Several hand clinics and orthotics workshops have asked us for the same thing. After a stroke, many people can still close a hand but can't open it again. They want a dynamic hand orthosis for the right hand, a worn training aid that opens the fingers and thumb after every grasp. The therapist fits it, then the patient takes it home, so there can be nothing to charge or program. The therapist also wants to see the fingers while they work. Count on 150 a year.

Each digit needs its own opening force, adjustable up to 4 N, and the patient must be able to change or release it with the other hand. Reckon on a grasp a second for an hour a day, with sweat. A cramping hand can pull on one digit with 40 N, and nothing may break. The therapist sets the wrist anywhere from 25 degrees down to 50 up and 20 to either side, and it must stay there. Tools are fine for that. One size should cover 20 mm of difference in hand length, fingers up to 70 mm round, thumbs up to 85 mm, and forearms down to 210 mm. The forearm part must end within 200 mm of the wrist joint so the elbow can bend. Keep it under 500 g, and let the padding come off for washing.

Clinics will pay about 900 euros, so it can cost us 450 to make. We have mills, lathes, a grinder, a sheet-metal bench and a sewing room, plus the usual outside suppliers for printing, moulding, casting, forging, heat treatment and plating.

# The design

**What the hand asks for**

The longest finger lever will reach about 95 mm from its pivot, so 4 N at the finger is 4 × 95 = 380 N mm. The other load cases are:

- a cramp of 40 N on one digit
- six cords at 25 N each on the forearm: 150 N
- the moment of those cords on the wrist lock, which I estimate at 5.2 N m with the wrist right up and the finger slides right out

**Where the opening force comes from**

| Choice | Alternative | Why it loses |
|---|---|---|
| Elastic cords | Five gearmotors of 0.38 N m | They need a battery, and the brief allows no charging |
| Levers above the hand | A glove with cords along the fingers | A cord 10 mm above a knuckle, lifting 60 mm ahead of it, needs 4 × 60 / 10 = 24 N and presses the joints together; a 36 mm horn needs 11 N at its best angle |
| Ball joint at the wrist | Notched hinge | Teeth can't slip, but one hinge sets only up and down; sideways needs a second hinge and lock |
| Cam clamps for the cords | Knots or buckles | They are hard to change with one hand |

A forearm shell carries the cams and a sliding wrist link. The link carries a hand plate, with one lever for each digit. Each lever lifts its digit by a ring and a soft sleeve. A sixth cord swings the thumb outward.

**Levers that lift without hiding the fingers**

The levers are 4 mm clear polycarbonate, shaped like a hook over the knuckle. The cord pulls a horn 36 mm from the pivot. A 3 mm cord gives about 5 N, plus 2 N for each tenth of stretch, so 25 N at twice its length.

| Index finger, wrist 8° up | Cord | Arm | Lift at 95 mm | Needed |
|---|---|---|---|---|
| Closed | 25 N | about 20 mm | 5.2 N | 4 N |
| Wide open | about 16 N | about 28 mm | 4.7 N | 4 N |

The little finger's lever is shorter, 62 mm to the ring, so it lifts more. The thumb's horn is a long beak that leans back, which keeps its cord an arm when the lever is folded down. I estimate 4.6 N there, before friction in the cord's bends.

In a cramp, the hook's worst section is about 9.3 mm deep and 60 mm from the ring: 40 × 60 / (4 × 9.3² / 6) = 42 MPa. Polycarbonate yields near 60.

Each lever turns on two flanged acetal bushes and a 3 mm steel barrel nut. The flanges take side pull.

**Fitting one size to many hands**

Each finger lever sits in the fork of a slotted aluminium strip, which slides 25 mm under a hand knob and also swivels. The plate's pedestals are relieved round the screw, so the strip is clamped at both ends of its pedestal. The thumb's slider has 15 mm of travel and sits on a disc that swings 35° each way. The wrist slide has 25 mm.

**A wrist that stays where it is set**

A 9.5 mm ball sits in a collet of six spring fingers. A lock nut closes them with a 5° cone and never touches the ball, so tightening doesn't turn the hand. The stud can lean 45° in any direction. It is cranked 15°, which turns that into 30° down and 60° up. At 25° down, 22° sideways is still left.

The ground neck is 4.4 mm: 5,200 / (π × 4.4³ / 32) = 620 MPa. That calls for hardened 420 stainless. With 7.5 N m on the nut I estimate a hold of 7.8 N m, or 5.9 if the ball gets greasy. The price is two spanners, 14 mm on the nut and 7 mm on the socket.

The 7075 hand link ends in an 8 mm rod, 29 mm deep in the plate's reamed boss. The boss takes the moment and two screws keep the rod in.

**Cords, and letting go of them**

The finger cords run in pairs through two guides to their cams. The thumb's white cord runs along the plate's rear edge, then turns toward the elbow in a PTFE sleeve. Each cam is a toothed spiral rising at about 15°, so the cord's pull draws it further shut. Lifting its tab frees the digit.

**Making 150 a year**

A mould for the shell at a typical 15,000 euros would add 100 euros to each of the first 150. With 450 to spend on everything, the curved parts are printed in nylon powder instead. Printing also allows bosses, nut channels and a curved cord passage without tooling.

| Pieces | Material | Process and what it asks |
|---|---|---|
| Forearm shell, hand plate, clamp seat, 6 cams, 2 guides, 4 strap anchors, swing disc | PA12 | Nylon powder printing; located bores reamed, 0.35 mm play at running fits |
| 5 levers | Polycarbonate | Routed from sheet; hubs spot-faced to 3.6 mm |
| 5 sliders, wrist base, wrist slide | Aluminium 6061-T6 | Milled, anodised |
| Hand link | Aluminium 7075-T6 | Turned, then milled for the crank |
| Ball stud, socket, lock nut | Stainless 420 | Turned, hardened, ground |
| 10 pivot bushes | Acetal | Turned in one chucking |
| 2 cam axles, swing bush | Stainless 303 | Turned |
| Liner, hand pad, strap pad | Faced foam | Cut and formed |
| Straps, hook tape, sleeves | Fabric | Cut, sewn or riveted |

Knobs, screws, inserts, spring pins, rings, cord, ferrules and caps are bought.

**Assembly and service**

1. Press the inserts into the clamp seat, lay in the cams, then press the axles through them.
2. Snap the ball into the socket, run the nut over the stud, then pin on the hand link and the wrist slide.
3. Press the knob inserts into the hand plate, push in the link and screw it. Add the thumb disc and the finger sliders with their levers. Clamp the thumb's slider before its lever goes on, then add the pad and the palm strap.
4. Screw clamp bank, guides and wrist base to the shell from inside. Add anchors, liner and straps.
5. Join hand and forearm with the wing knob. Fit rings and sleeves, then thread the cords.

The liner and hand pad peel off hook tape, which also uncovers the screws. A worn cord is cut at its crimp and drawn out through its open cam.

**Check against the brief**

| Target | Verdict |
|---|---|
| 4 N on each digit | Missed at the wrist's limits. Met for the fingers with the wrist near straight; not shown for the thumb, whose 4.6 N drops to 4.6 × 0.88 = 4.0 N with a friction of 0.1 in the sleeve's 75° bend, and further over the plate's edge. An index finger gets about 3.5 N fully closed at 25° down, and 3 N wide open at 50° up. The thumb falls to about 2.7 N with the wrist right down and its slide right in. Before release it takes stronger cords, of 25 × 4 / 3 = 33 N for the fingers and 25 × 4 / 2.7 = 37 N for the thumb, plus what friction in guides and sleeve takes; lift, cams and one-handed setting must be tested at that pull |
| Adjust and release with the other hand | Not shown yet: drawing a cord in takes at least its own pull, about 16 N with the hand open and 25 N with it closed, and the force to lift a loaded tab must be worked out; both to be tried one-handed, and grip on a worn cord to be tested |
| No charging or programming | Met |
| Fingers in view | Met: clear levers, open fingers |
| A grasp a second, an hour a day, with sweat | To be tested; cords are the wearing part |
| 40 N cramp | To be tested. Hook bands of 12 mm on the sleeves would let go near 2 × 19 = 38 N, so they are 16 mm long, for 38 × 16 / 12 = 51 N. The lever reaches 42 MPa |
| Wrist 25° down, 50° up, 20° aside | Met: 30° and 60°, with 22° aside at 25° down |
| Wrist stays put | To be tested; a greasy ball leaves little margin. The stronger cords would bring 5.2 × 33 / 25 = 6.9 N m or more, above its 5.9, so the ball and its lock must grow with them |
| 20 mm of hand length | Met: 25 mm at the fingers; the thumb's own slide has 15 mm |
| Fingers to 70 mm, thumbs to 85 mm, forearms from 210 mm | To be tested; laid out for about 76, 91 and 190 mm; on thicker digits the sleeves' hooks would reach the skin |
| Forearm part within 200 mm | Met by the shell: 175 mm with the wrist slide right out; only the loose cord tails hang further back, to more than 260 mm, and they need a keeper that holds them clear of the elbow |
| Under 500 g | To be tested; the pieces add up to about 410 g |
| Padding washable | Met for liner and hand pad; the strap pad is sewn on, and its strap comes off with one anchor screw |
| 450 euros | Not costed; served by printing without moulds, routed sheet levers and bought hardware. Suppliers' prices and our own hours must be added up before release |
| 150 a year | Met: no process here needs more |

The model doesn't have the changes named above yet: it still has the 25 N cords, the 9.5 mm ball with its present lock, and cord tails without a keeper.

Two faults stay open. A sideways knock of 7 to 8 N at a lever's tip swivels its slider and spoils the fit, so slider and pedestal need teeth that lock the angle. The thumb's outward cord must stay near 8 N, because more takes lift off the thumb; its cam doesn't prevent that, so it needs a weaker cord or a stop on its tail.

design.py (build123d, millimetres) builds the pieces and their assembly, and ends with product, the parts list, where each made piece names the folder of its shop programs. Its other words: bodies: what moves as one, the first standing still; joins: how the copies of a body hold; joints: a tree, each at 0 in the pose drawn; stops: copies that meet at the end of a range; springs: their two ends; cables: drawn only; order: each copy with the way it comes from, and how far; show: about six seconds of the product at work; stands: false if it is held, hung or bolted down; mounted: what a wall, door or bench holds; yearly: how many are made in a year; spec: the ratings, loads, sizes and flows of such a product; drives: what moves each axis; tools: tool points with their payload. Part 1 of 2:

FILE: design.py
"""Dynamic hand orthosis for a right hand: elastic cords open the fingers and the thumb through five levers."""
import functools
from collections import namedtuple
from math import acos, asin, atan2, copysign, cos, degrees, hypot, radians, sin, sqrt, tan

from build123d import *

# x runs toward the elbow, y toward the little finger; heights are counted from the wrist ball.
WRIST_HEIGHT = 143.3
CORD_D = 3

# A curved sheet: a flat top, and a roll and a flat skirt to each side. Outlines on it are corners (x, across, radius), as unrolled.
Sheet = namedtuple("Sheet", "top radius flat splay sweep centre")
WALL = 3
FOAM = 4

# Forearm shell
SHELL = Sheet(top=-10.5, radius=33, flat=1, splay=4.5, sweep=90, centre=0)
SHELL_HALF = [(13, 14, 5), (29, 16, 4), (29, 53, 18), (95, 72, 60), (129, 72, 26), (149, 42, 45), (153, 14, 50)]
LINER = SHELL._replace(top=SHELL.top - WALL - FOAM / 2, radius=SHELL.radius - WALL - FOAM / 2)
LINER_HALF = [(9, 13, 25), (20, 35, 50), (40, 55, 50), (95, 73, 60), (131, 72, 25), (149, 38, 45), (153, 13, 40)]
LAND_OUT, LAND_L, LAND_H = 34, 35, 7  # the flat lands that the strap anchors slide on
ANCHOR_Z, ANCHOR_SLOT_L, NUT_FLOOR = -36, 30, 32.1
Anchor = namedtuple("Anchor", "along drop swing")
WRIST_ANCHOR, ELBOW_ANCHOR = Anchor(59, 17, 20), Anchor(120, 26, 5)
ANCHOR_T, ANCHOR_W, ANCHOR_WINDOW, ANCHOR_BAR_D = 3.5, 34, (28, 4.5), 5
STRAP_W, STRAP_T, STRAP_FOLD = 25, 1.5, 3.3
STRAP_R, STRAP_LAP = 44, 30
HOOK_T, HOOK_ARC = 1, 29  # the hook tab on a strap's free end: its 5.7 cm2 hold about 50 N, twice the pull in one ply
# The pad is sewn on from the elbow strap's fixed end, and leaves 30 bare before the other anchor: the strap can be drawn right straight,
# which takes 23, and closes on forearms from 190 round
STRAP_PAD_W, STRAP_PAD_FROM, STRAP_PAD_ARC = 48, 69, 104

# Cord guides
GUIDE_X, GUIDE_Y, GUIDE_Z, GUIDE_FOOT_Z = 45, 25.5, 1, -14.5
GUIDE_D, GUIDE_EYE_D, GUIDE_T, GUIDE_FOOT = 13, 8, 4.5, 10
TONGUE_W, TONGUE_H = 6.8, 1.2
GUIDE_SCREW_Z = -18.5

# Clamp bank; the cam's sizes are counted from its axle
BANK_X, AXLE_Z, AXLE_D = 131, 5.5, 3
CAM_Y = (-27, -15, 3, 15, 27)
CAM_GAP, RIB_T, RIB_R, BED, BED_L = 8, 4, 6.5, 7.6, 12
RIDGE_X, RIDGE_R, RIDGE_H = 2.7, 1, 0.5  # the lobe kinks the cord between two ridges on the bed
CAM_W, LOBE_OPEN, CAM_LIFT = 7.5, 4.2, 90
# The lobe is a toothed spiral that rises at 15 degrees, so the cord's pull draws it further shut. From a gap of 1.1 it can close
# another 0.6 before its tab lands, which takes up the bores' play and a cord that thins
LOBE_SHUT, LOBE_RISE, TEETH, TOOTH_H, CAM_BITE = 6.3, 0.03, range(-54, 27, 16), 0.6, 20
TAB_W, TAB_ROOT, TAB_TOP, TAB_UNDER, TAB_L = 11, 7.2, 4.6, 0.8, 18.5
SPINE_W, SPINE_H, SADDLE_FOOT = 5, 0.7, 5
SIDE_AXLE_Y, SIDE_CAM_Z = -49, -15
BANK_SCREW_Y = 7
BANK_HALF, SIDE_HALF = CAM_Y[-1] + CAM_GAP / 2 + RIB_T, CAM_GAP / 2 + RIB_T
AXLE_KNURL, AXLE_GRIP, AXLE_CHAMFER = 3, 0.1, 0.3  # an axle is knurled into the reamed bore of one end rib, and is free in the other ribs
AXLE_FLOOR, AXLE_SUNK, KNOCK_OUT_D = 1.5, 0.5, 2  # it stops on a floor in the other end rib, where a punch reaches it

# Wrist base and slide
BASE_Z, BASE_X, BASE_W, BASE_T = -10, (13, 74), 24, 3
SLIDE_X, SLIDE_Z, SLIDE_W, HEAD_W, HEAD_END, HEAD_TAPER = (12, 68), (-5, 5), 16, 26, 28, 5
WING_X, WING_M, WING_ANGLE = 33, 5, 15
WRIST_TRAVEL = (-19, 6)
WRIST_SLOT_W, TAIL_HOLE_X, TAIL_HOLE_D, SLIDE_CHAMFER = 5.3, 62, 3, 0.3
KEY_W, KEY_TOP, KEY_X, GROOVE_W, GROOVE_DEPTH, GROOVE_R = 9.9, -2.2, (29, 66), 10, 3, 3.2
BASE_SCREW_X = (21, 60)
POCKET_X, POCKET_W, POCKET_DEPTH = (38, 56), 10, 3.5  # lightens the base between its threads

# Wrist ball joint, counted from the ball's centre
# The socket is a collet: six spring fingers wrap the ball on both sides of its equator, and the nut's cone shuts them. The nut never
# touches the ball, so tightening it leaves the hand as it was set. Its cone and thread run on a bonded MoS2 film (friction 0.05 to 0.1),
# the ball dry (0.2): 7.5 N m on the nut hold 7.8 N m or more, and 5.9 on a greasy ball (0.15), against the cords' 5.2 at their worst.
BALL_X, BALL_D, BALL_FLAT, BALL_BACK = -3, 9.5, 0.1, 3.4
NECK_D, NECK_R, FLARE_FROM = 4.4, 1, 5.8  # ground with the ball; 5.2 N m give 620 MPa, and it yields at 11 N m
SHOULDER_D, SHOULDER_END, STUD_D, STUD_L, STUD_CRANK = 7.5, 8, 6, 8, 15
CONE, COLLET_D, LIP, MOUTH = 5, 11, 1.3, 50  # the cone's diameter is taken at the ball's equator; the ball snaps in past the lip
SOCKET_M, SOCKET_PITCH, SOCKET_RIM, SOCKET_THREAD, SOCKET_NOSE_D, RUN_IN_D = 12, 0.75, -1.7, (4.4, 10), 11.2, 11
SOCKET_NECK_D, SOCKET_AF, SOCKET_FLATS_L = 9, 7, 4  # a second spanner holds the socket while the nut is tightened
SOCKET_SHANK_D, SOCKET_SHANK_L, RELIEF_D = 6, 9, 8.8
SLITS, SLIT_W, SLIT_END = 6, 0.6, 9
NUT_D, NUT_AF, NUT_NOSE_D, NUT_Z, NUT_HEX_FROM, NUT_CHAMFER = 15.4, 14, 13.8, (-2.4, 10), 3, 0.6
NUT_CONE_FROM, NUT_CORE_D, NUT_THREAD_FROM = -2, 11.3, 3.6  # seven turns engage, and one is left for taking up
CROSS_PIN, STUD_PIN_AT = (2.5, 12), SHOULDER_END + STUD_L / 2
SOCKET_PIN, SOCKET_PIN_X = (3, 24), 16.5  # lies across the slide's head, 9 deep in it on each side of the shank
FIT, PRINT_PLAY = 0.02, 0.35  # a located fit's clearance, taken off the shaft; and the room that a sintered bore leaves
LEAD_IN, SEAT_SPARE, TURNED_CHAMFER = 0.3, 0.7, 0.4  # a reamed seat's chamfer and its depth beyond the shank; the shank's chamfer
# The link's collar runs past the stud's seat and tapers into the rod. The boss's reamed bore takes the wrist's moment off the rod,
# and the two screws only keep it there, near its end, where little of that moment is left
LINK_Z, LINK_D, LINK_END, LINK_FRONT, COLLAR_D, COLLAR_END, TAPER_END = -3.5, 8, -56.5, -4, 12, -17, -27.3
LINK_SCREW_X = (-44, -52)

# Hand plate, counted from the ball's centre
WRIST_UP, WRIST_ASIDE, WRIST_RANGE, WRIST_SIDEWAYS = 8, 2, (-30, 60), 42
PLATE = Sheet(top=-10, radius=40, flat=15, splay=0, sweep=80, centre=2)
PLATE_FRONT, PLATE_REAR, DISC_D, DISC_S = -93, 2, 28, -88
DISC_X, WING_FRONT, WING_END = PLATE_REAR - DISC_D / 2, PLATE_REAR - DISC_D, DISC_S - 4
PLATE_OUTLINE = [(PLATE_FRONT, -72, 8), (WING_FRONT - 2, -58, 5), (WING_FRONT, WING_END, 4), (PLATE_REAR, WING_END, 4),
                 (PLATE_REAR, 26, 12), (-10, 54, 12), (-86, 70, 6), (PLATE_FRONT, -14, 80)]
# The plate's inside is skewed toward the thumb and dips toward the wrist: the wall grows from 3 at the knuckles to 5 at the rear edge,
# and to between 6.5 and 8 in the wing
ROOM_SKEW, ROOM_DIP = 1.5, 1.2
ROOM = PLATE._replace(top=PLATE.top - WALL, radius=PLATE.radius - WALL, splay=-ROOM_SKEW, centre=0)
# The pad is counted from the plate's front edge, and runs down the wing over the thumb's bearing
PAD = ROOM._replace(top=ROOM.top - FOAM / 2, radius=ROOM.radius - FOAM / 2)
PAD_OUTLINE = [(2, -50, 6), (66, -45, 6), (64, -94, 13), (92, -95, 13), (93, 23, 10), (83, 42, 10), (9, 49, 6), (2, -14, 80)]
PALM_X, PALM_S, PALM_SLANT, PALM_SLOT = -66.5, 58.5, 11, (30, 4.5)
BOSS_W, BOSS_X = 11.6, (LINK_END - 0.5, TAPER_END + LEAD_IN)
DIMPLE_AT, DIMPLE_D, DIMPLE_DEPTH = (-16, -47), 24, 0.6
PEDESTAL_X, PEDESTAL_W, FOOT_BLEND = (-27, 9), 13, 1.5
# A pedestal is relieved round its screw, so a slider is clamped on both its ends: 350 N hold 0.9 N m, or 7 to 8 N across a lever's tip
HOLLOW_X, HOLLOW_DEPTH = (-19, 4.5), 0.4
INSERT_D, INSERT_L, INSERT_FLANGE = 5.6, 5, (7.1, 0.8)
# The white cord runs inside a rim on the plate's rear edge, and turns toward the elbow in a bend that its PTFE sleeve lines
RIM_X, RIM_H, RIM_ARC = (-0.8, 1.2), 3.5, (8, 58)
FAIRLEAD_AT, FAIRLEAD_R, FAIRLEAD_TURN, FAIRLEAD_D, WHITE_SLEEVE_D = (-2.5, 8.5, -8.3), 9, 75, 8.4, 5

# Sliders, counted from the foot of the pivot
SLIDER_W, SLIDER_T, SLIDER_L, THUMB_SLIDER_L = 12, 5, 53, 29
PIVOT_Z, PIVOT_D, CHEEK_R, BLEND_X, BLEND_R = 11, 3, 5, 13, 6
POST_HEAD, POST_M = (5.3, 1.7), 2
FORK_W, FORK_END, FORK_FLOOR, FLOOR_FROM = 5.6, 15, 2, 2.5
SLOT_W, KNOB_M, KNOB_TRAVEL = 4.3, 4, (21, 46)
SLOT_X = (KNOB_TRAVEL[0] - KNOB_M / 2, KNOB_TRAVEL[1] + KNOB_M / 2)
TICKS, TICK_L, TICK_DEPTH = range(20, 46, 5), 2.5, 0.2
# The thumb's clamp screw lies sunk behind the lever's heel; with the lever folded down, a straight key reaches it at every setting
THUMB_SLOT_W, THUMB_TRAVEL, THUMB_FLOOR, CHANNEL_W, CHANNEL_FLOOR = 3.3, (10, 25), 3, 6, 1.5
KNOB_D, KNOB_H = 13, 10.5

# Thumb swing
DISC_T, DISC_KEY, DISC_LEAN, THUMB_SWING, THUMB_TURNED, THUMB_SCREW_AT = 3.3, 0.8, 12, 35, 2, 19
BUSH_D, BUSH_AF, BUSH_FLANGE, BUSH_PLAY, BUSH_SEAT = 8, 6, (14, 1.5), 0.3, 3.8  # its flange lies sunk in the wing
LUG_R, LUG_ARC, LUG_H = (9.5, 13), 40, 2.5  # the disc's stop lug runs in a blind groove of the wing

# Levers, counted from the pivot. An outline is a run of circles (x, z, radius), a hollow with a negative radius.
LEVER_T, HUB_R, HORN_R, TIP_R, STOP_R = 4, 7.5, 4.5, 5, 1.5
HORN_HOLE_D, TIP_HOLE_D, LEVER_BORE = 4.2, 3.5, 6
# A hub is spot-faced to its thickness, whatever the sheet's, and a flanged bush is pressed in from each side. The flanges meet the cheeks
# at 1.1 degrees of tilt, and the bore would cock only at 2.3: so they, not the bore, take a side pull
HUB_T, HUB_FACE_D = 3.6, 10.5
PIVOT_BUSH_BORE, PIVOT_BUSH_L, PIVOT_BUSH_GRIP, PIVOT_FLANGE = 3.2, 1.7, 0.05, (10, 0.9)
EASED = 0.5  # holes that a cord bends out of are countersunk so deep
# Risen by its angle, a lever lays its heel flat on the fork's floor between two x
Lever = namedtuple("Lever", "horn back tip belly heel rear rise floor")
FINGER_HEEL, FINGER_REAR = (6, 9.5), [(34, 14.5, -25)]  # both pass the knob with the slider on its rear stop
LONG = Lever((10, 35), [(-15, 50, -24), (-37, -36, 60.5), (-76, -27, 21)], (-87, -39), [(-62, -23, -23.5), (-41, -32, -46), (-35, -13, -27)], FINGER_HEEL, FINGER_REAR, 34, FORK_FLOOR)
SHORT = Lever((10, 39), [(-9, 62, -25), (-24, -6, 42)], (-57, -24), [(-35, -4, -23.5)], FINGER_HEEL, FINGER_REAR, 34, FORK_FLOOR)
# The thumb's horn is a long beak that leans back, so that the white cord still has an arm of 17 to 24 when the lever lies on its stop
THUMB = Lever((42, 48), [(10, 120, -72), (-11, 19, 28), (-33, -4, 33)], (-59, -22), [(-33, -2, -23)], (4.5, 7), [(43, 6, -33)], 30, THUMB_FLOOR)
CREST_HOLES, CREST_HOLE_D, CREST_INSET = (115, 95, 75), 3.5, 4.5

# Each digit: its clamp screw on the plate, the slider's splay and lean, how far the pivot stands ahead, the lever, and the angles of lever and ring.
# A long lever falls until its belly lies on the plate, the short one until its hook meets the palm strap; a slider swivels until it meets a neighbour.
Digit = namedtuple("Digit", "name at splay lean ahead lever lifted hang cam fall swivel")
FINGERS = [Digit("index", (-46, -36.5, -8.3), 2, 8, 23, LONG, 0, 47, 0, 65.5, (-8, 22)),
           Digit("middle", (-49, -14.3, -7.4), -1.5, 4, 24, LONG, 4.5, 55, 1, 60.5, (-12, 8)),
           Digit("ring", (-43.5, 14.3, -7.4), -5, -5, 23.5, LONG, 8.5, 49, 3, 56.5, (-2.5, 14)),
           Digit("little", (-39, 36.5, -7.6), -11.5, -4.5, 23, SHORT, 16, 22, 4, 50, (-19, 18.5))]
THUMB_LIFTED, THUMB_FALL, THUMB_HANG, THUMB_ROUND_RING = 0, 69, 22, 45  # in use the thumb meets the palm after 60 degrees of its fall

# Rings, sleeves and cord ends
RING_R, RING_WIRE = 6.5, 1.6
# A sleeve is two soft leaves on one rivet, with their loop faces outward. The inner one runs under the digit as a tongue; the flap laps it by 28,
# and holds on it by a short band of hook tape at its end. On fingers 55 to 76 round and thumbs 70 to 91 the lap stays longer than
# the band, so no hooks reach the skin, and all of its 2.9 cm2 hold: about 25 N, for 2 N in a leaf and 20 in a cramp
Cuff = namedtuple("Cuff", "radius drop")
FINGER_CUFF, THUMB_CUFF = Cuff(9.5, 24), Cuff(12, 26.5)
SLEEVE_T, SLEEVE_W, SLEEVE_TAB_R, SLEEVE_LAP, BAND_L, BAND_W = 1.5, 22, 5, 28, 16, 18
SLEEVE_RIVET_D, SLEEVE_RIVET_Z, SLEEVE_NECK_Z, SLEEVE_NECK_R, SLEEVE_FLARE_Z = 2, -5.5, -8, 4, -20
EYE_CORD_D, EYE_R, EYE_X, EYE_END = 2.6, 3.8, 3.25, 21
FERRULE_X, FERRULE_WALL, CAP_D, CAP_L = (9, 19), 0.4, 9, 16
STOPPER_D, STOPPER_L, STOPPER_COLLAR = 4, 8, (5.5, 1)

M3_CLEAR, M3_HEAD, M3_HEAD_H = 3.4, 6.72, 1.86
UP, DOWN = (Align.CENTER, Align.CENTER, Align.MIN), (Align.CENTER, Align.CENTER, Align.MAX)


# ---------------------------------------------------------------- outlines and sheets
def rounded(corners):
    """A polygon with its own radius at each corner."""
    with BuildSketch() as outline:
        Polygon(*[corner[:2] for corner in corners], align=None)
        for x, y, radius in corners:
            if radius:
                fillet(outline.vertices().sort_by_distance((x, y, 0))[0], radius)
    return outline.sketch


def both_sides(half):
    return [(x, -y, r) for x, y, r in half] + half[::-1]


def headings(circles):
    """The direction of each straight of a line that is laid round circles in turn."""
    return [atan2(b[1] - a[1], b[0] - a[0]) - asin((b[2] - a[2]) / hypot(b[0] - a[0], b[1] - a[1])) for a, b in zip(circles, circles[1:])]


def laid_round(circles, lap=None, aside=0.0):
    """The straights and arcs of that line. With lap it is open, and runs so many degrees round its first and last circle."""
    ways = headings(circles if lap is not None else circles + circles[:1])
    turn = lambda circle: copysign(radians(lap), circle[2])
    ways = [ways[-1], *ways] if lap is None else [ways[0] - turn(circles[0]), *ways, ways[-1] + turn(circles[-1])]
    on = lambda circle, way: Vector(circle[0] + (circle[2] - aside) * sin(way), circle[1] - (circle[2] - aside) * cos(way))
    edges = []
    for k, circle in enumerate(circles):
        if circle[2]:
            sweep = (ways[k + 1] - ways[k]) % copysign(radians(360), circle[2])
            edges.append(Edge.make_three_point_arc(*(on(circle, ways[k] + share * sweep) for share in (0, 0.5, 1))))
        if lap is None or k + 1 < len(circles):
            edges.append(Edge.make_line(on(circle, ways[k + 1]), on(circles[(k + 1) % len(circles)], ways[k + 1])))
    return edges


def band(circles, lap, thickness):
    """The section of a strip that is laid round circles."""
    left, right = (laid_round(circles, lap, side * thickness / 2) for side in (1, -1))
    return Face(Wire([*left, *right, Edge.make_line(left[0] @ 0, right[0] @ 0), Edge.make_line(left[-1] @ 1, right[-1] @ 1)]))


def wrap(sheet, x, across, out=0.0):
    """Where a point of the unrolled sheet lies, out beyond its surface."""
    splay, beyond = radians(sheet.splay), abs(across) - sheet.flat
    along, arc = x * cos(splay) + beyond * sin(splay), beyond * cos(splay) - x * sin(splay)
    if arc <= 0:
        return Vector(x, sheet.centre + across, sheet.top + out)
    turn = min(arc / sheet.radius, radians(sheet.sweep))
    skirt = arc - turn * sheet.radius
    wide = (sheet.radius + out) * sin(turn) + skirt * cos(turn)
    high = sheet.top - sheet.radius + (sheet.radius + out) * cos(turn) - skirt * sin(turn)
    return Vector(along * cos(splay) - wide * sin(splay), sheet.centre + copysign(sheet.flat + along * sin(splay) + wide * cos(splay), across), high)


def tangent_plane(sheet, x, across, toward):
    """The plane that touches the sheet there, with its x along the unrolled direction toward."""
    at = wrap(sheet, x, across)
    normal = wrap(sheet, x, across, 1) - at
    way = wrap(sheet, x + toward[0], across + toward[1]) - wrap(sheet, x - toward[0], across - toward[1])
    return Plane(at, x_dir=way - normal * way.dot(normal), z_dir=normal)


@functools.cache
def vault(sheet, out):
    """All that lies under the sheet's surface, taken out beyond it."""
    splay = radians(sheet.splay)
    side = Plane((0, sheet.centre + sheet.flat, 0), x_dir=(-sin(splay), cos(splay), 0), z_dir=(cos(splay), sin(splay), 0))
    with BuildPart() as room:
        with BuildSketch(side):
            with BuildLine():
                roll = CenterArc((0, sheet.top - sheet.radius), sheet.radius + out, 90, -sheet.sweep)
                skirt = PolarLine(roll @ 1, 60 - out, -sheet.sweep)
                Polyline(skirt @ 1, (-40, (skirt @ 1).Y), (-40, sheet.top + out), roll @ 0)
            make_face()
        extrude(amount=180, both=True)
        middle = Plane((0, sheet.centre, 0), z_dir=(0, 1, 0))
        split(bisect_by=middle)
        mirror(about=middle)
    return room.part


def trimmed(sheet, corners, outer, inner, crown=0.0, room=None, swell=lambda point: 0):
    """The sheet between two offsets, cut square to its surface along an outline; crown rounds the rim.
    With a room of its own under it, swell says how much thicker it is at a point of the outline."""
    rim = rounded(corners).face().outer_wire()
    count = round(rim.length / 2.5)
    points = [rim.position_at(k / count) for k in range(count)]
    turning = copysign(1, sum(a.cross(b).Z for a, b in zip(points, points[1:] + points[:1])))
    inward = [Vector(0, 0, turning).cross(points[(k + 1) % count] - points[k - 1]).normalized() for k in range(count)]
    loop = lambda out, share, inset: Wire([Edge.make_spline([wrap(sheet, *tuple(p + n * inset)[:2], out - share * swell(p)) for p, n in zip(points, inward)],
                                                            periodic=True, parameters=list(range(count + 1)))])
    fence = Shell.make_loft([loop(outer + 0.4, 0, crown), loop((outer + inner) / 2, 0.5, 0), loop(inner - 0.4, 1, crown)]).face()
    blank = vault(sheet, outer).cut(room or vault(sheet, inner)).solid()
    return min(blank.split(fence, keep=Keep.ALL), key=lambda part: part.bounding_box().diagonal)


def sector(inner, outer, angle):
    """A part of a ring that lies evenly about -x."""
    with BuildSketch() as part:
        with BuildLine():
            arcs = [CenterArc((0, 0), radius, 180 - angle / 2, angle) for radius in (inner, outer)]
            for end in (0, 1):
                Line(arcs[0] @ end, arcs[1] @ end)
        make_face()
    return part.sketch


def countersink():
    """The room of an M3 countersunk screw whose head's face is at the origin and whose shank points up."""
    with BuildPart() as room:
        with BuildSketch(Plane.XZ):
            Polygon((0, -12), (M3_HEAD / 2, -12), (M3_HEAD / 2, 0), (M3_CLEAR / 2, (M3_HEAD - M3_CLEAR) / 2), (M3_CLEAR / 2, 6), (0, 6), align=None)
        revolve(axis=Axis.Z)
    return room.part


def turned(corners):
    """A round piece about z from its half section (radius, z)."""
    with BuildPart() as piece:
        with BuildSketch(Plane.XZ):
            Polygon(*corners, align=None)
        revolve(axis=Axis.Z)
    return piece.part


def seat_bore(diameter, shank):
    """A bore with a lead-in at its mouth."""
    return turned([(0, 0), (diameter / 2 + LEAD_IN, 0), (diameter / 2, LEAD_IN), (diameter / 2, shank + SEAT_SPARE), (0, shank + SEAT_SPARE)])


# ---------------------------------------------------------------- places
FOREARM = Pos(0, 0, WRIST_HEIGHT)
BALL = FOREARM * Pos(BALL_X, 0, 0)
HAND = BALL * Rot(Z=-WRIST_ASIDE) * Rot(Y=WRIST_UP)
STUD_IN_HAND = Rot(Y=-90 - STUD_CRANK)  # the cranked stud puts the middle of the wrist's range on the socket's axis
FLIP = Rot(X=180)
SHELL_INSIDE, PLATE_INSIDE = SHELL.top - WALL, PLATE.top - WALL
ROOM_SEAT = Pos(PLATE_FRONT, PLATE.centre) * Rot(Z=ROOM_SKEW) * Rot(Y=ROOM_DIP)
WING_SEAT = tangent_plane(PLATE, DISC_X, DISC_S, (0, 1)).location * Rot(X=DISC_LEAN)
CAM_SEATS = [Pos(BANK_X, y, AXLE_Z) for y in CAM_Y] + [Pos(BANK_X, SIDE_AXLE_Y, SIDE_CAM_Z) * Rot(X=90)]
GUIDE_SEATS = [Pos(GUIDE_X, side * GUIDE_Y, GUIDE_FOOT_Z) for side in (-1, 1)]
SHELL_SCREWS = ([Pos(x, 0, SHELL_INSIDE) for x in BASE_SCREW_X] + [Pos(BANK_X, side * BANK_SCREW_Y, SHELL_INSIDE) for side in (-1, 1)]
                + [Pos(GUIDE_X, side * GUIDE_Y, GUIDE_SCREW_Z) for side in (-1, 1)])


def land(anchor, side):
    """On the shell's side at an anchor's screw: x along the slot, y outward."""
    return Pos(0, side * SHELL.flat) * Rot(Z=side * SHELL.splay) * Pos(anchor.along, side * LAND_OUT, ANCHOR_Z) * Rot(Z=90 - 90 * side)


def anchor_seat(anchor, side):
    return land(anchor, side) * Rot(Y=side * anchor.swing)


def anchor_bar(anchor):
    return (anchor_seat(anchor, 1) * Pos(0, ANCHOR_T / 2, -anchor.drop)).position


def strap_seat(anchor):
    """Between an anchor's two bars, with y toward the strap's fixed end, on the thumb's side."""
    return Pos(anchor_bar(anchor).X, 0, anchor_bar(anchor).Z) * Rot(Y=anchor.swing) * Rot(Z=180)


def slider_seat(digit):
    """On the hand plate's pedestal, at the clamp screw."""
    return Pos(digit.at) * Rot(Z=digit.splay) * Rot(X=digit.lean)


def insert_seat(digit):
    return slider_seat(digit) * Pos(0, 0, -HOLLOW_DEPTH)


# ---------------------------------------------------------------- forearm
def make_forearm_shell():
    with BuildPart() as shell:
        add(trimmed(SHELL, both_sides(SHELL_HALF), 0, -WALL, crown=1))
        with BuildPart(mode=Mode.PRIVATE) as pads:
            with BuildSketch(Plane.XY.offset(BASE_Z)):
                add(rounded(both_sides([(BASE_X[0] + 1.5, BASE_W / 2 - 0.5, 3), (BASE_X[1] - 0.5, BASE_W / 2 - 0.5, BASE_W / 2 - 1)])))
            extrude(amount=WALL + 1, dir=(0, 0, -1))
            with Locations(*GUIDE_SEATS):
                Box(GUIDE_FOOT, GUIDE_FOOT, 12, align=DOWN)
                Box(TONGUE_W, GUIDE_FOOT, TONGUE_H, align=UP)
            for anchor in (WRIST_ANCHOR, ELBOW_ANCHOR):
                for side in (-1, 1):
                    with BuildSketch(Plane(land(anchor, side) * Rot(X=90))):
                        SlotOverall(LAND_L, LAND_H)
                    extrude(amount=5, taper=-35)
            add(vault(SHELL, -WALL / 2), mode=Mode.SUBTRACT)
        add(pads.part)
        for anchor in (WRIST_ANCHOR, ELBOW_ANCHOR):
            for side in (-1, 1):
                face = Plane(land(anchor, side) * Rot(X=90))
                with BuildSketch(face):
                    SlotOverall(ANCHOR_SLOT_L, M3_CLEAR)
                extrude(amount=8, mode=Mode.SUBTRACT)
                with BuildSketch(face.offset(LAND_OUT - NUT_FLOOR)):  # a channel keeps the nut from turning
                    RectangleRounded(ANCHOR_SLOT_L + 3.4, 5.8, 1)
                extrude(amount=6, mode=Mode.SUBTRACT)
        with Locations(*SHELL_SCREWS):
            add(countersink(), mode=Mode.SUBTRACT)
    return shell.part


def make_liner():
    with BuildPart() as liner:
        add(trimmed(LINER, both_sides(LINER_HALF), FOAM / 2, -FOAM / 2))
    return liner.part


def strap_anchor(drop):
    half, (window_w, window_h) = ANCHOR_W / 2, ANCHOR_WINDOW
    lintel = ANCHOR_BAR_D / 2 + window_h - drop
    right = [(4, 4, 3.5), (9, lintel + 3.5, 2), (half, lintel + 3.5, 2.5), (half, -drop - ANCHOR_BAR_D / 2 - 0.2, 2.5)]
    with BuildPart() as anchor:
        with BuildSketch(Plane.XZ):
            add(rounded([(-x, z, r) for x, z, r in right] + right[::-1]))
            Circle(M3_CLEAR / 2, mode=Mode.SUBTRACT)
            with Locations((0, lintel)):
                Rectangle(window_w, drop, align=(Align.CENTER, Align.MAX), mode=Mode.SUBTRACT)
        extrude(amount=ANCHOR_T, dir=(0, 1, 0))
        with Locations((0, ANCHOR_T / 2, -drop)):
            Cylinder(ANCHOR_BAR_D / 2, window_w + 2, rotation=(0, 90, 0))  # the bar that the strap folds round
    return anchor.part


def make_wrist_anchor():
    return strap_anchor(WRIST_ANCHOR.drop)


def make_elbow_anchor():
    return strap_anchor(ELBOW_ANCHOR.drop)


SEWN_R, LAPPED_R = STRAP_R + STRAP_T + 0.02, STRAP_R + STRAP_T + HOOK_T  # a strap's fixed end and its free end


def forearm_strap_run(anchor):
    """Under the arm, round both anchors' bars, and back onto its own outside."""
    bar = anchor_bar(anchor).Y
    centre = sqrt((STRAP_R + STRAP_FOLD + 0.3) ** 2 - bar ** 2)
    return [(0, centre, -LAPPED_R), (-bar, 0, -STRAP_FOLD), (0, centre, STRAP_R), (bar, 0, -STRAP_FOLD), (0, centre, -SEWN_R)]


WRIST_STRAP_RUN, ELBOW_STRAP_RUN = forearm_strap_run(WRIST_ANCHOR), forearm_strap_run(ELBOW_ANCHOR)
PALM_FOLD = wrap(PLATE, PALM_X, PALM_S + PALM_SLOT[1] / 2 + WALL / 2, -WALL / 2)
PALM_SEAT = Pos(PALM_X, PLATE.centre, PALM_FOLD.Z) * Rot(Y=-PALM_SLANT) * Rot(Z=180)


def palm_strap_run():
    """Under the palm, out through both slots, and back onto its own outside."""
    fold, edge, centre = PALM_FOLD.Y - PLATE.centre, Vector(1.2, -3.3), 15
    right = [(fold, 0, -STRAP_FOLD), (fold + edge.X, edge.Y, -STRAP_FOLD)]
    return [(0, centre, -LAPPED_R), *[(-y, z, r) for y, z, r in right[::-1]], (0, centre, STRAP_R), *right, (0, centre, -SEWN_R)]


def strap(run):
    with BuildPart() as webbing:
        with BuildSketch(Plane.YZ):
            add(band(run, STRAP_LAP, STRAP_T))
        extrude(amount=STRAP_W / 2, both=True)
    return webbing.part


def curved_strip(radius, arc, width, thickness):
    """A strip that lies evenly under the x axis, with its middle at that radius."""
    with BuildPart() as strip:
        with BuildSketch(Plane(Rot(X=-arc / 2) * Plane.XZ.location)):
            with Locations((0, -radius)):
                Rectangle(width, thickness)
        revolve(axis=Axis.X, revolution_arc=arc)
    return strip.part


HOOK_R = STRAP_R + (STRAP_T + HOOK_T) / 2


def make_hook_tab():
    return curved_strip(HOOK_R, HOOK_ARC, STRAP_W, HOOK_T)


def hook_seat(run):
    """Under the lap of a strap's free end."""
    return Pos(0, 0, run[0][1]) * Rot(X=(degrees(headings(run)[0]) + STRAP_LAP / 2) % 360 - 180)


def make_wrist_strap():
    return strap(WRIST_STRAP_RUN)


def make_elbow_strap():
    return strap(ELBOW_STRAP_RUN)


STRAP_PAD_R = STRAP_R - (STRAP_T + FOAM) / 2


def make_strap_pad():
    return curved_strip(STRAP_PAD_R, STRAP_PAD_ARC, STRAP_PAD_W, FOAM)


def make_palm_strap():
    return strap(palm_strap_run())


def make_cord_guide():
    eye = GUIDE_Z - GUIDE_FOOT_Z
    with BuildPart() as guide:
        with BuildSketch(Plane.YZ):
            add(Face(Wire(laid_round([(-3, 7, 1), (3, 7, 1), (0, eye, GUIDE_D / 2)]))))
            with Locations((0, eye)):
                Circle(GUIDE_EYE_D / 2, mode=Mode.SUBTRACT)
        extrude(amount=GUIDE_T / 2, both=True)
        fillet(guide.edges().filter_by(GeomType.CIRCLE).filter_by(lambda edge: abs(edge.radius - GUIDE_EYE_D / 2) < 0.01), 1.5)
        with BuildSketch(Plane.XY):
            Rectangle(GUIDE_FOOT, GUIDE_FOOT)
        foot = extrude(amount=9.5, mode=Mode.PRIVATE)
        add(foot.chamfer(1.5, None, foot.edges().group_by(Axis.Z)[-1]))
        Box(TONGUE_W + PRINT_PLAY, GUIDE_FOOT, TONGUE_H, align=UP, mode=Mode.SUBTRACT)
        Cylinder(2, TONGUE_H + 6.5, align=UP, mode=Mode.SUBTRACT)  # M3 insert
    return guide.part


def rib_profile():
    """A rib of the clamp seat: with no cord under it a tab lies on its shoulder, the open tab on its nose."""
    shoulder = [tuple(Vector(x, TAB_UNDER).rotate(Axis.Z, -CAM_BITE))[:2] for x in (RIB_R + 2.5, RIB_R - 0.5)]
    return [(-RIB_R, -BED), (BED_L, -BED), *shoulder, (0, 0), (-TAB_TOP, 0), (-TAB_TOP, RIB_R), (-TAB_TOP - 1.2, RIB_R - 0.3), (-RIB_R, 3.5)]


# Each row of cams: its plane, whose z runs the way that the axle is driven, and half its length
CAM_ROWS = [(Plane((BANK_X, 0, AXLE_Z), x_dir=(1, 0, 0), z_dir=(0, -1, 0)), BANK_HALF), (Plane(CAM_SEATS[-1] * Rot(X=90)), SIDE_HALF)]


def make_clamp_seat():
    with BuildPart() as seat:
        with BuildSketch(CAM_ROWS[0][0]):  # the saddle; its top is the bed that the cords are pinched on
            Polygon((-RIB_R, -BED), (-RIB_R - SADDLE_FOOT, -BED - 2 * SADDLE_FOOT), (-RIB_R - SADDLE_FOOT, -BED - 30), (BED_L, -BED - 30), (BED_L, -BED), align=None)
        extrude(amount=BANK_HALF, both=True)
        with Locations((BANK_X + (BED_L - RIB_R) / 2, SIDE_AXLE_Y + BED, SIDE_CAM_Z)):
            Box(BED_L + RIB_R, 10, 2 * SIDE_HALF, align=(Align.CENTER, Align.MIN, Align.CENTER))
        for plane, half in CAM_ROWS:
            with BuildSketch(plane):
                Polygon(*rib_profile(), align=None)
                Circle(RIB_R)
                Circle(KNOCK_OUT_D / 2, mode=Mode.SUBTRACT)
            extrude(amount=half, both=True)
            for diameter, start, end in ((AXLE_D - AXLE_GRIP, -half, RIB_T - half), (AXLE_D + PRINT_PLAY, RIB_T - half, half - AXLE_FLOOR)):
                with BuildSketch(plane.offset(start)):
                    Circle(diameter / 2)
                extrude(amount=end - start, mode=Mode.SUBTRACT)
        with Locations(*CAM_SEATS):
            Box(40, CAM_GAP, 2 * BED, mode=Mode.SUBTRACT)
            with Locations(*[(side * RIDGE_X, 0, RIDGE_H - RIDGE_R - BED) for side in (-1, 1)]):
                Cylinder(RIDGE_R, CAM_GAP + 1, rotation=(90, 0, 0))
        add(vault(SHELL, 0), mode=Mode.SUBTRACT)
        with Locations(*[(BANK_X + (BED_L - RIB_R) / 2, side * 22.5, AXLE_Z - BED - WALL) for side in (-1, 1)]):
            Box(BED_L + RIB_R - 2 * WALL, 19, 30, align=DOWN, mode=Mode.SUBTRACT)  # the saddle is hollow
        with Locations(*[(BANK_X, side * BANK_SCREW_Y, SHELL.top) for side in (-1, 1)]):
            Cylinder(2, 6.3, align=UP, mode=Mode.SUBTRACT)  # M3 inserts
    return seat.part


def lobe_teeth():
    """Tips and roots, by their angle from straight down; the steep flanks face the cord's tail."""
    on_lobe = lambda angle, sunk: tuple(Vector(0, sunk - LOBE_SHUT - LOBE_RISE * angle).rotate(Axis.Z, angle))[:2]
    return [point for angle in TEETH for point in (on_lobe(angle, 0), on_lobe(angle + 2, TOOTH_H))]


def make_cam():
    with BuildPart() as cam:
        for width, proud in ((TAB_W, 0), (SPINE_W, SPINE_H)):
            with BuildSketch(Plane.XZ):
                add(rounded([(0, TAB_UNDER, 0), (11.5, TAB_UNDER, 5), (TAB_L - 2.4, -4.4, 1), (TAB_L + 0.4, -2.6, 1), (13 + proud, TAB_TOP + proud, 7), (0, TAB_TOP + proud, 0)]))
                Circle(TAB_ROOT - 4 * proud, mode=Mode.SUBTRACT)
            extrude(amount=width / 2, both=True)
        with BuildSketch(Plane.XZ):
            Ellipse(LOBE_OPEN, RIB_R)
            split(bisect_by=Plane.XZ, keep=Keep.BOTTOM)
            Polygon((-LOBE_OPEN, 0), *lobe_teeth(), (5, TAB_UNDER - 1), (TAB_ROOT + 0.5, TAB_UNDER), (TAB_ROOT + 0.5, TAB_TOP - 0.8), (4.5, TAB_TOP + 0.4), (1, RIB_R - 0.2), align=None)
            Circle((AXLE_D + PRINT_PLAY) / 2, mode=Mode.SUBTRACT)
        extrude(amount=CAM_W / 2, both=True)
    return cam.part


LONG_AXLE_L, SIDE_AXLE_L = (2 * half - AXLE_FLOOR - AXLE_SUNK for _, half in CAM_ROWS)
AXLE_SEATS = [plane.offset(AXLE_SUNK - half).location for plane, half in CAM_ROWS]


def axle(length):
    """Its knurled end is at z = 0."""
    with BuildPart() as rod:
        Cylinder(AXLE_D / 2, length, align=UP)
        chamfer(rod.edges().filter_by(GeomType.CIRCLE), AXLE_CHAMFER)
    return rod.part


def make_long_axle():
    return axle(LONG_AXLE_L)


def make_side_axle():
    return axle(SIDE_AXLE_L)


# ---------------------------------------------------------------- wrist
def base_outline():
    return rounded(both_sides([(BASE_X[0], BASE_W / 2, 3), (BASE_X[1], BASE_W / 2, BASE_W / 2 - 0.5)]))


def slide_outline(front=SLIDE_X[0]):
    return rounded(both_sides([(front, HEAD_W / 2, 1.5), (HEAD_END, HEAD_W / 2, 2), (HEAD_END + HEAD_TAPER, SLIDE_W / 2, 4.5), (SLIDE_X[1], SLIDE_W / 2, SLIDE_W / 2 - 0.5)]))


def plinth_outline():
    return rounded(both_sides([(BASE_X[0] + 1, SLIDE_W / 2 + 0.5, 3), (SLIDE_X[1] + 1, SLIDE_W / 2 + 0.5, SLIDE_W / 2)]))


def key_outline():
    return rounded(both_sides([(KEY_X[0], KEY_W / 2, GROOVE_R), (KEY_X[1], KEY_W / 2, 4.5)]))


def make_wrist_base():
    with BuildPart() as base:
        for outline, top in ((base_outline(), BASE_Z + BASE_T), (plinth_outline(), SLIDE_Z[0]), (key_outline(), KEY_TOP)):
            with BuildSketch(Plane.XY.offset(BASE_Z)):
                add(outline)
            extrude(amount=top - BASE_Z, dir=(0, 0, 1))
        with BuildSketch(Plane.XY.offset(BASE_Z)):
            with Locations((sum(POCKET_X) / 2, 0)):
                SlotOverall(POCKET_X[1] - POCKET_X[0], POCKET_W)
        extrude(amount=POCKET_DEPTH, mode=Mode.SUBTRACT)
        with Locations((WING_X, 0, 0)):
            Hole(WING_M / 2)
        with Locations(*[(x, 0, 0) for x in BASE_SCREW_X]):
            Hole(1.5)  # M3
    return base.part


WRIST_SLOT_X = (WING_X - WRIST_TRAVEL[1] - WING_M / 2, WING_X - WRIST_TRAVEL[0] + WING_M / 2)
GROOVE_FROM = KEY_X[0] - WRIST_TRAVEL[1] - 0.3


def make_wrist_slide():
    with BuildPart() as slide:
        with BuildSketch(Plane.XY.offset(SLIDE_Z[0])):
            add(slide_outline())
        extrude(amount=SLIDE_Z[1] - SLIDE_Z[0], dir=(0, 0, 1))
        chamfer(slide.edges().group_by(Axis.Z)[-1], SLIDE_CHAMFER)
        with BuildSketch():
            with Locations((sum(WRIST_SLOT_X) / 2, 0)):
                SlotOverall(WRIST_SLOT_X[1] - WRIST_SLOT_X[0], WRIST_SLOT_W)
            with Locations((TAIL_HOLE_X, 0)):
                Circle(TAIL_HOLE_D / 2)
        extrude(amount=10, both=True, mode=Mode.SUBTRACT)
        with BuildSketch(Plane.XY.offset(SLIDE_Z[0])):  # runs on the base's key
            with Locations((GROOVE_FROM + 30, 0)):
                RectangleRounded(60, GROOVE_W, GROOVE_R)
        extrude(amount=GROOVE_DEPTH, mode=Mode.SUBTRACT)
        with Locations(Pos(SLIDE_X[0], 0, 0) * Rot(Y=90)):  # reamed seat of the socket
            add(seat_bore(SOCKET_SHANK_D, SOCKET_SHANK_L), mode=Mode.SUBTRACT)
        with Locations(Pos(SOCKET_PIN_X, -HEAD_W / 2, 0) * Rot(X=-90)):
            add(seat_bore(SOCKET_PIN[0], HEAD_W), mode=Mode.SUBTRACT)
    return slide.part


def cone_radius(z):
    """The cone that the lock nut and the socket's fingers share."""
    return COLLET_D / 2 + z * tan(radians(CONE))


def cone_height(radius):
    return (radius - cone_radius(0)) / tan(radians(CONE))


SOCKET_SHOULDER = SLIDE_X[0] - BALL_X
SOCKET_END = SOCKET_SHOULDER + SOCKET_SHANK_L
SOCKET_THROAT = sqrt((BALL_D / 2) ** 2 - LIP ** 2)
SOCKET_MOUTH = SOCKET_THROAT - (LIP + SOCKET_RIM) * tan(radians(MOUTH))
CONE_END = cone_height(SOCKET_NOSE_D / 2)
SOCKET_NOSE = [(cone_radius(SOCKET_RIM), SOCKET_RIM), (SOCKET_NOSE_D / 2, CONE_END), (RUN_IN_D / 2, CONE_END + 0.4),
               (RUN_IN_D / 2, SOCKET_THREAD[0] - (SOCKET_M - RUN_IN_D) / 2), (SOCKET_M / 2, SOCKET_THREAD[0])]
SOCKET_TAIL = [(SOCKET_M / 2, SOCKET_THREAD[1]), (SOCKET_NECK_D / 2, SOCKET_THREAD[1] + 1), (SOCKET_NECK_D / 2, SOCKET_SHOULDER), ((SOCKET_SHANK_D - FIT) / 2, SOCKET_SHOULDER),
               ((SOCKET_SHANK_D - FIT) / 2, SOCKET_END - TURNED_CHAMFER), (SOCKET_SHANK_D / 2 - TURNED_CHAMFER, SOCKET_END)]


def make_socket():
    with BuildPart() as socket:
        add(turned([(0, -LIP), (SOCKET_THROAT, -LIP), (SOCKET_MOUTH, SOCKET_RIM), *SOCKET_NOSE, *SOCKET_TAIL, (0, SOCKET_END)]))
        Sphere(BALL_D / 2, mode=Mode.SUBTRACT)
        Cylinder(RELIEF_D / 2, SLIT_END, align=UP, mode=Mode.SUBTRACT)
        with Locations((0, 0, SLIT_END)):
            with PolarLocations(0, SLITS // 2, angular_range=180):
                Box(SLIT_W, 2 * SOCKET_M, 2 * SLIT_END, align=DOWN, mode=Mode.SUBTRACT)
        with Locations(*[(side * (SOCKET_AF + SOCKET_M) / 2, 0, SOCKET_SHOULDER) for side in (-1, 1)]):
            Box(SOCKET_M, SOCKET_M, SOCKET_FLATS_L, align=DOWN, mode=Mode.SUBTRACT)
        with Locations((0, 0, SOCKET_PIN_X - BALL_X)):
            Cylinder(SOCKET_PIN[0] / 2, SOCKET_M, rotation=(90, 0, 0), mode=Mode.SUBTRACT)
    return socket.part


NUT_MOUTH = cone_radius(NUT_CONE_FROM) + (NUT_CONE_FROM - NUT_Z[0]) * tan(radians(MOUTH))
NUT_OUTSIDE = [(NUT_NOSE_D / 2 - NUT_CHAMFER, NUT_Z[0]), (NUT_NOSE_D / 2, NUT_Z[0] + NUT_CHAMFER), (NUT_NOSE_D / 2, NUT_HEX_FROM),
               (NUT_D / 2, NUT_HEX_FROM + (NUT_D - NUT_NOSE_D) / 2), (NUT_D / 2, NUT_Z[1] - NUT_CHAMFER), (NUT_D / 2 - NUT_CHAMFER, NUT_Z[1])]


def make_lock_nut():
    front, back = NUT_Z
    with BuildPart() as nut:
        add(turned([(cone_radius(NUT_CONE_FROM), NUT_CONE_FROM), (NUT_MOUTH, front), *NUT_OUTSIDE, (SOCKET_M / 2, back), (SOCKET_M / 2, NUT_THREAD_FROM),
                    (NUT_CORE_D / 2, NUT_THREAD_FROM), (NUT_CORE_D / 2, cone_height(NUT_CORE_D / 2))]))
        with BuildSketch():
            RegularPolygon(NUT_AF / 2, 6, major_radius=False)
        extrude(amount=back, both=True, mode=Mode.INTERSECT)
    return nut.part


STUD_END = SHOULDER_END + STUD_L
FLARE_END = FLARE_FROM + (SHOULDER_D - NECK_D) / 2


def ground_profile():
    """The stud's half section (radius, z) from the flat at its pole: ball, the ball's back, and the neck between two fillets."""
    radius, neck, early = BALL_D / 2, NECK_D / 2, NECK_R * tan(radians(22.5))
    on_ball = lambda z: (sqrt(radius ** 2 - z ** 2), z)
    with BuildLine(mode=Mode.PRIVATE):
        ball = ThreePointArc(on_ball(BALL_FLAT - radius), on_ball(0), on_ball(BALL_BACK))
        back = Line(ball @ 1, (neck + NECK_R, BALL_BACK))
        root = RadiusArc(back @ 1, (neck, BALL_BACK + NECK_R), NECK_R)
        waist = Line(root @ 1, (neck, FLARE_FROM - early))
        blend = RadiusArc(waist @ 1, waist @ 1 + Vector(0, early) + Vector(1, 1).normalized() * early, NECK_R)
        flare = Line(blend @ 1, (SHOULDER_D / 2, FLARE_END))
    return [ball, back, root, waist, blend, flare]


def make_ball_stud():
    shank, profile = (STUD_D - FIT) / 2, ground_profile()
    with BuildPart() as stud:
        with BuildSketch(Plane.XZ):
            with BuildLine():
                add(profile)
                Polyline(profile[-1] @ 1, (SHOULDER_D / 2, SHOULDER_END), (shank, SHOULDER_END), (shank, STUD_END - TURNED_CHAMFER),
                         (shank - TURNED_CHAMFER, STUD_END), (0, STUD_END), (0, BALL_FLAT - BALL_D / 2), profile[0] @ 0)
            make_face()
        revolve(axis=Axis.Z)
        with Locations((0, 0, STUD_PIN_AT)):
            Cylinder(CROSS_PIN[0] / 2, 10, rotation=(90, 0, 0), mode=Mode.SUBTRACT)
    return stud.part


LINK_SECTION = [(LINK_D / 2 - TURNED_CHAMFER, LINK_END), ((LINK_D - FIT) / 2, LINK_END + TURNED_CHAMFER), ((LINK_D - FIT) / 2, TAPER_END),
                (COLLAR_D / 2, COLLAR_END), (COLLAR_D / 2, LINK_FRONT)]


def make_hand_link():
    with BuildPart() as link:
        with Locations(Pos(0, 0, LINK_Z) * Rot(Y=90)):
            add(turned([(0, LINK_END), *LINK_SECTION, (0, LINK_FRONT)]))
        split(bisect_by=Plane(STUD_IN_HAND).offset(SHOULDER_END))
        with Locations(STUD_IN_HAND * Pos(0, 0, SHOULDER_END)):  # reamed seat of the ball stud
            add(seat_bore(STUD_D, STUD_L), mode=Mode.SUBTRACT)
        with Locations(STUD_IN_HAND * Pos(0, 0, STUD_PIN_AT)):
            Cylinder(CROSS_PIN[0] / 2, 20, rotation=(90, 0, 0), mode=Mode.SUBTRACT)
        with Locations(*[(x, 0, 0) for x in LINK_SCREW_X]):
            Hole(1.5)  # M3
    return link.part


# ---------------------------------------------------------------- hand
def plate_swell(point):
    """How much thicker than its wall the plate is at a point of its outline, as unrolled."""
    turn = min(max(abs(point.Y) - PLATE.flat, 0) / PLATE.radius, radians(PLATE.sweep))
    skew = 2 * ROOM_SKEW if point.Y < 0 else 0
    return (point.X - PLATE_FRONT) * (tan(radians(skew)) * sin(turn) + tan(radians(ROOM_DIP)) * cos(turn))


FAIRLEAD_AXIS = Axis(Vector(FAIRLEAD_AT) + Vector(FAIRLEAD_R, 0, 0), (0, 0, -1))

def make_hand_plate():
    room = ROOM_SEAT * vault(ROOM, 0)
    with BuildPart() as plate:
        add(trimmed(PLATE, PLATE_OUTLINE, 0, -WALL, crown=1, room=room, swell=plate_swell))
        with BuildPart(mode=Mode.PRIVATE) as strap_room:  # the wall stays thin where the palm strap folds round it
            with Locations(tangent_plane(PLATE, PALM_X, -PALM_S - 5, (1, 0)).location):
                Box(PALM_SLOT[0] + 6, 24, 20)
            add(vault(PLATE, -WALL), mode=Mode.INTERSECT)
        add(strap_room.part, mode=Mode.SUBTRACT)
        with BuildPart(mode=Mode.PRIVATE) as dimple:
            with Locations(tangent_plane(PLATE, *DIMPLE_AT, (1, 0)).location):
                Cylinder(DIMPLE_D / 2, 8)
            add(vault(PLATE, -DIMPLE_DEPTH), mode=Mode.SUBTRACT)
        add(dimple.part, mode=Mode.SUBTRACT)
        with BuildPart(mode=Mode.PRIVATE) as pedestals:
            for digit in FINGERS:
                with BuildSketch(Plane(slider_seat(digit))):
                    with Locations((sum(PEDESTAL_X) / 2, 0)):
                        RectangleRounded(PEDESTAL_X[1] - PEDESTAL_X[0], PEDESTAL_W, 4)
                extrude(amount=-24)
                with Locations(slider_seat(digit) * Pos(sum(HOLLOW_X) / 2, 0, 0)):
                    Box(HOLLOW_X[1] - HOLLOW_X[0], PEDESTAL_W + 1, 2 * HOLLOW_DEPTH, mode=Mode.SUBTRACT)
            add(vault(PLATE, -WALL / 2), mode=Mode.SUBTRACT)
        add(pedestals.part)
        fillet(plate.edges(Select.NEW), FOOT_BLEND)
        with BuildPart(mode=Mode.PRIVATE) as raised:
            with BuildSketch(Plane.YZ.offset(BOSS_X[0])):
                add(rounded([(-BOSS_W / 2, PLATE_INSIDE, 0), (BOSS_W / 2, PLATE_INSIDE, 0), (BOSS_W / 2, LINK_Z + BOSS_W / 2, 4), (-BOSS_W / 2, LINK_Z + BOSS_W / 2, 4)]))
            extrude(amount=BOSS_X[1] - BOSS_X[0], dir=(1, 0, 0))
            with BuildSketch(Plane.YZ.offset(RIM_X[0])):
                roll = (PLATE.centre - PLATE.flat, PLATE.top - PLATE.radius)
                SlotArc(Edge.make_circle(PLATE.radius, Plane(roll), 90 + RIM_ARC[0], 90 + RIM_ARC[1]), 2 * RIM_H)
            rim = extrude(amount=RIM_X[1] - RIM_X[0], dir=(1, 0, 0), mode=Mode.PRIVATE)
            add(rim.fillet(0.8, [edge for face in rim.faces().filter_by(Axis.X) for edge in face.edges()]))
            add(vault(PLATE, -WALL / 2), mode=Mode.SUBTRACT)
        add(raised.part)
        mouth = Plane(FAIRLEAD_AT, x_dir=(1, 0, 0), z_dir=(0, -1, 0))
        with BuildSketch(mouth):
            Circle(FAIRLEAD_D / 2)
        revolve(axis=FAIRLEAD_AXIS, revolution_arc=FAIRLEAD_TURN)
        with BuildSketch(mouth):
            Circle((WHITE_SLEEVE_D + PRINT_PLAY) / 2)
        revolve(axis=FAIRLEAD_AXIS, revolution_arc=FAIRLEAD_TURN + 15, mode=Mode.SUBTRACT)
        with Locations(Pos(BOSS_X[1], 0, LINK_Z) * Rot(Y=-90)):  # reamed right through; the link goes in as far as its taper
            add(seat_bore(LINK_D, BOSS_X[1] - BOSS_X[0]), mode=Mode.SUBTRACT)
        with Locations(*[(x, 0, PLATE_INSIDE) for x in LINK_SCREW_X]):
            add(countersink(), mode=Mode.SUBTRACT)
        for digit in FINGERS:
            with Locations(insert_seat(digit)):
                Cylinder(INSERT_D / 2, INSERT_L, align=DOWN, mode=Mode.SUBTRACT)
                with Locations((0, 0, INSERT_FLANGE[1] - INSERT_L)):
                    Cylinder((INSERT_FLANGE[0] + PRINT_PLAY) / 2, 25, align=DOWN, mode=Mode.SUBTRACT)
        for side in (-1, 1):
            slant = tan(radians(PALM_SLANT)) / sin((PALM_S - PLATE.flat) / PLATE.radius)
            with BuildSketch(tangent_plane(PLATE, PALM_X, side * PALM_S, (1, -side * slant))):
                SlotOverall(*PALM_SLOT)
            extrude(amount=6, both=True, mode=Mode.SUBTRACT)
        with BuildPart(mode=Mode.PRIVATE) as seat:  # the wing ends in a round seat that leans toward the wrist
            with Locations(WING_SEAT):
                Cylinder(DISC_D / 2 + 1.5, 15, align=DOWN)
            add(room, mode=Mode.SUBTRACT)
        add(seat.part)
        with Locations(WING_SEAT):
            Cylinder(DISC_D / 2 + 1.5, 10, align=UP, mode=Mode.SUBTRACT)
            Cylinder((BUSH_D + PRINT_PLAY) / 2, BUSH_SEAT, align=DOWN, mode=Mode.SUBTRACT)  # the thumb's swing bearing
        with Locations(WING_SEAT * Pos(0, 0, -BUSH_SEAT)):
            Cylinder(BUSH_FLANGE[0] / 2 + 0.5, 10, align=DOWN, mode=Mode.SUBTRACT)
        with BuildSketch(Plane(WING_SEAT)):  # the groove that stops the swing
            add(sector(LUG_R[0] - PRINT_PLAY, LUG_R[1] + PRINT_PLAY, LUG_ARC + 2 * THUMB_SWING))
        extrude(amount=-LUG_H - PRINT_PLAY, mode=Mode.SUBTRACT)
    return plate.part


def make_hand_pad():
    with BuildPart() as pad:
        add(trimmed(PAD, PAD_OUTLINE, FOAM / 2, -FOAM / 2))
    return pad.part


def make_swing_disc():
    with BuildPart() as disc:
        Cylinder(DISC_D / 2, DISC_T, align=UP)
        chamfer(disc.edges().group_by(Axis.Z)[-1], 0.6)
        with Locations((0, 0, DISC_T)):
            Box(DISC_D, SLIDER_W + PRINT_PLAY, DISC_KEY, align=DOWN, mode=Mode.SUBTRACT)  # guides the thumb slider
        with BuildSketch():  # turns the bush by its flats
            Circle((BUSH_D + PRINT_PLAY) / 2)
            Rectangle(DISC_D, BUSH_AF + PRINT_PLAY, mode=Mode.INTERSECT)
        extrude(amount=DISC_T, mode=Mode.SUBTRACT)
        with BuildSketch(Plane(Rot(Z=-THUMB_TURNED))):
            add(sector(*LUG_R, LUG_ARC))
        extrude(amount=LUG_H, dir=(0, 0, -1))
    return disc.part


BUSH_TOP = DISC_T - DISC_KEY
BUSH_SECTION = [(BUSH_D / 2 - TURNED_CHAMFER, BUSH_TOP), (BUSH_D / 2, BUSH_TOP - TURNED_CHAMFER),
                (BUSH_D / 2, -BUSH_SEAT - BUSH_PLAY), (BUSH_FLANGE[0] / 2, -BUSH_SEAT - BUSH_PLAY), (BUSH_FLANGE[0] / 2, -BUSH_SEAT - BUSH_PLAY - BUSH_FLANGE[1])]


def make_swing_bush():
    """The thumb slider is clamped on its end, so that the disc turns freely on the wing."""
    with BuildPart() as bush:
        add(turned([(1.5, BUSH_TOP), *BUSH_SECTION, (1.5, BUSH_SECTION[-1][1])]))  # M3
        with Locations(*[(0, side * (BUSH_AF + BUSH_D) / 2, 0) for side in (-1, 1)]):
            Box(BUSH_D, BUSH_D, BUSH_TOP, align=UP, mode=Mode.SUBTRACT)
    return bush.part


def slider_outline(length):
    return rounded(both_sides([(-CHEEK_R, SLIDER_W / 2, 0.5), (length, SLIDER_W / 2, SLIDER_W / 2 - 0.2)]))


CHEEK_SLOPE = acos((CHEEK_R + BLEND_R) / BLEND_X)


def fork(end, floor):
    """The room between the cheeks, open to the front."""
    with BuildPart() as room:
        with BuildSketch(Plane.XY.offset(floor)):
            with Locations((end - 15, 0)):
                SlotOverall(30, FORK_W)
        extrude(amount=20)
    return room.part


def slider_body(length, floor):
    """The strip with its fork and pivot hole."""
    way = Vector(cos(CHEEK_SLOPE), sin(CHEEK_SLOPE))
    crest, hollow = Vector(0, PIVOT_Z) + way * CHEEK_R, Vector(BLEND_X, SLIDER_T + BLEND_R) - way * BLEND_R
    with BuildPart() as slider:
        with BuildSketch(Plane.XZ):
            with BuildLine():
                Polyline((BLEND_X, SLIDER_T), (length, SLIDER_T), (length, 0), (-CHEEK_R, 0), (-CHEEK_R, PIVOT_Z))
                ThreePointArc((-CHEEK_R, PIVOT_Z), (0, PIVOT_Z + CHEEK_R), crest)
                Line(crest, hollow)
                RadiusArc(hollow, (BLEND_X, SLIDER_T), -BLEND_R)
            make_face()
        extrude(amount=SLIDER_W, both=True)
        extrude(slider_outline(length), amount=20, dir=(0, 0, 1), mode=Mode.INTERSECT)
        add(fork(FORK_END, floor), mode=Mode.SUBTRACT)
        with Locations(Pos(0, -SLIDER_W / 2, PIVOT_Z) * Rot(X=-90)):
            add(seat_bore(PIVOT_D, SLIDER_W), mode=Mode.SUBTRACT)
    return slider.part


def make_finger_slider():
    with BuildPart() as slider:
        add(slider_body(SLIDER_L, FORK_FLOOR))
        add(fork(FLOOR_FROM, 0), mode=Mode.SUBTRACT)  # the lever's belly passes ahead of the floor
        with BuildSketch():
            with Locations((sum(SLOT_X) / 2, 0)):
                SlotOverall(SLOT_X[1] - SLOT_X[0], SLOT_W)
        extrude(amount=SLIDER_T + 1, mode=Mode.SUBTRACT)
        with Locations(*[(x, side * SLIDER_W / 2, SLIDER_T) for x in TICKS for side in (-1, 1)]):
            Box(TICK_DEPTH * sqrt(2), 2 * TICK_L, TICK_DEPTH * sqrt(2), rotation=(0, 45, 0), mode=Mode.SUBTRACT)
    return slider.part


THUMB_SLOT_X = (THUMB_TRAVEL[0] - 1.5, THUMB_TRAVEL[1] + 1.5)
CHANNEL_X = (THUMB_TRAVEL[0] - CHANNEL_W / 2, THUMB_TRAVEL[1] + CHANNEL_W / 2)


def make_thumb_slider():
    with BuildPart() as slider:
        add(slider_body(THUMB_SLIDER_L, THUMB_FLOOR))
        for (front, rear), width, floor in ((CHANNEL_X, CHANNEL_W, CHANNEL_FLOOR), (THUMB_SLOT_X, THUMB_SLOT_W, 0)):
            with BuildSketch(Plane.XY.offset(floor)):
                with Locations(((front + rear) / 2, 0)):
                    SlotOverall(rear - front, width)
            extrude(amount=20, mode=Mode.SUBTRACT)
    return slider.part


def heel_circle(x, shape):
    """The corner of the heel that lands on the fork's floor at x when the lever has risen."""
    centre = Vector(x, shape.floor - PIVOT_Z + STOP_R).rotate(Axis.Z, shape.rise)
    return centre.X, centre.Y, STOP_R


def crest_holes():
    x, z, radius = THUMB.back[1]
    return [(x + (radius - CREST_INSET) * cos(radians(angle)), z + (radius - CREST_INSET) * sin(radians(angle))) for angle in CREST_HOLES]


def eased_holes(shape, holes=()):
    """Place, diameter and side of each countersink."""
    return [*[(shape.horn, HORN_HOLE_D, side) for side in (-1, 1)], *[(at, CREST_HOLE_D, -1) for at in holes]]


def lever_outline(shape):
    heel = [heel_circle(x, shape) for x in shape.heel]
    return Wire(laid_round([(*shape.horn, HORN_R), *shape.back, (*shape.tip, TIP_R), *shape.belly, (0, 0, HUB_R), *heel, *shape.rear]))


def lever(shape, holes=()):
    with BuildPart() as arm:
        with BuildSketch(Plane.XZ):
            add(Face(lever_outline(shape)))
            for at, diameter in (((0, 0), LEVER_BORE), (shape.horn, HORN_HOLE_D), (shape.tip, TIP_HOLE_D), *((at, CREST_HOLE_D) for at in holes)):
                with Locations(at):
                    Circle(diameter / 2, mode=Mode.SUBTRACT)
        extrude(amount=LEVER_T / 2, both=True)
        for (x, z), diameter, side in eased_holes(shape, holes):
            with Locations(Pos(x, side * LEVER_T / 2, z) * Rot(X=90 * side)):
                Cone(diameter / 2 + EASED, diameter / 2, EASED, align=UP, mode=Mode.SUBTRACT)
        with Locations(Pos(0, LEVER_T / 2 - HUB_T, 0) * Rot(X=90)):
            Cylinder(HUB_FACE_D / 2, LEVER_T, align=UP, mode=Mode.SUBTRACT)
    return arm.part


def make_finger_lever():
    return lever(LONG)


def make_little_lever():
    return lever(SHORT)


def make_thumb_lever():
    return lever(THUMB, crest_holes())
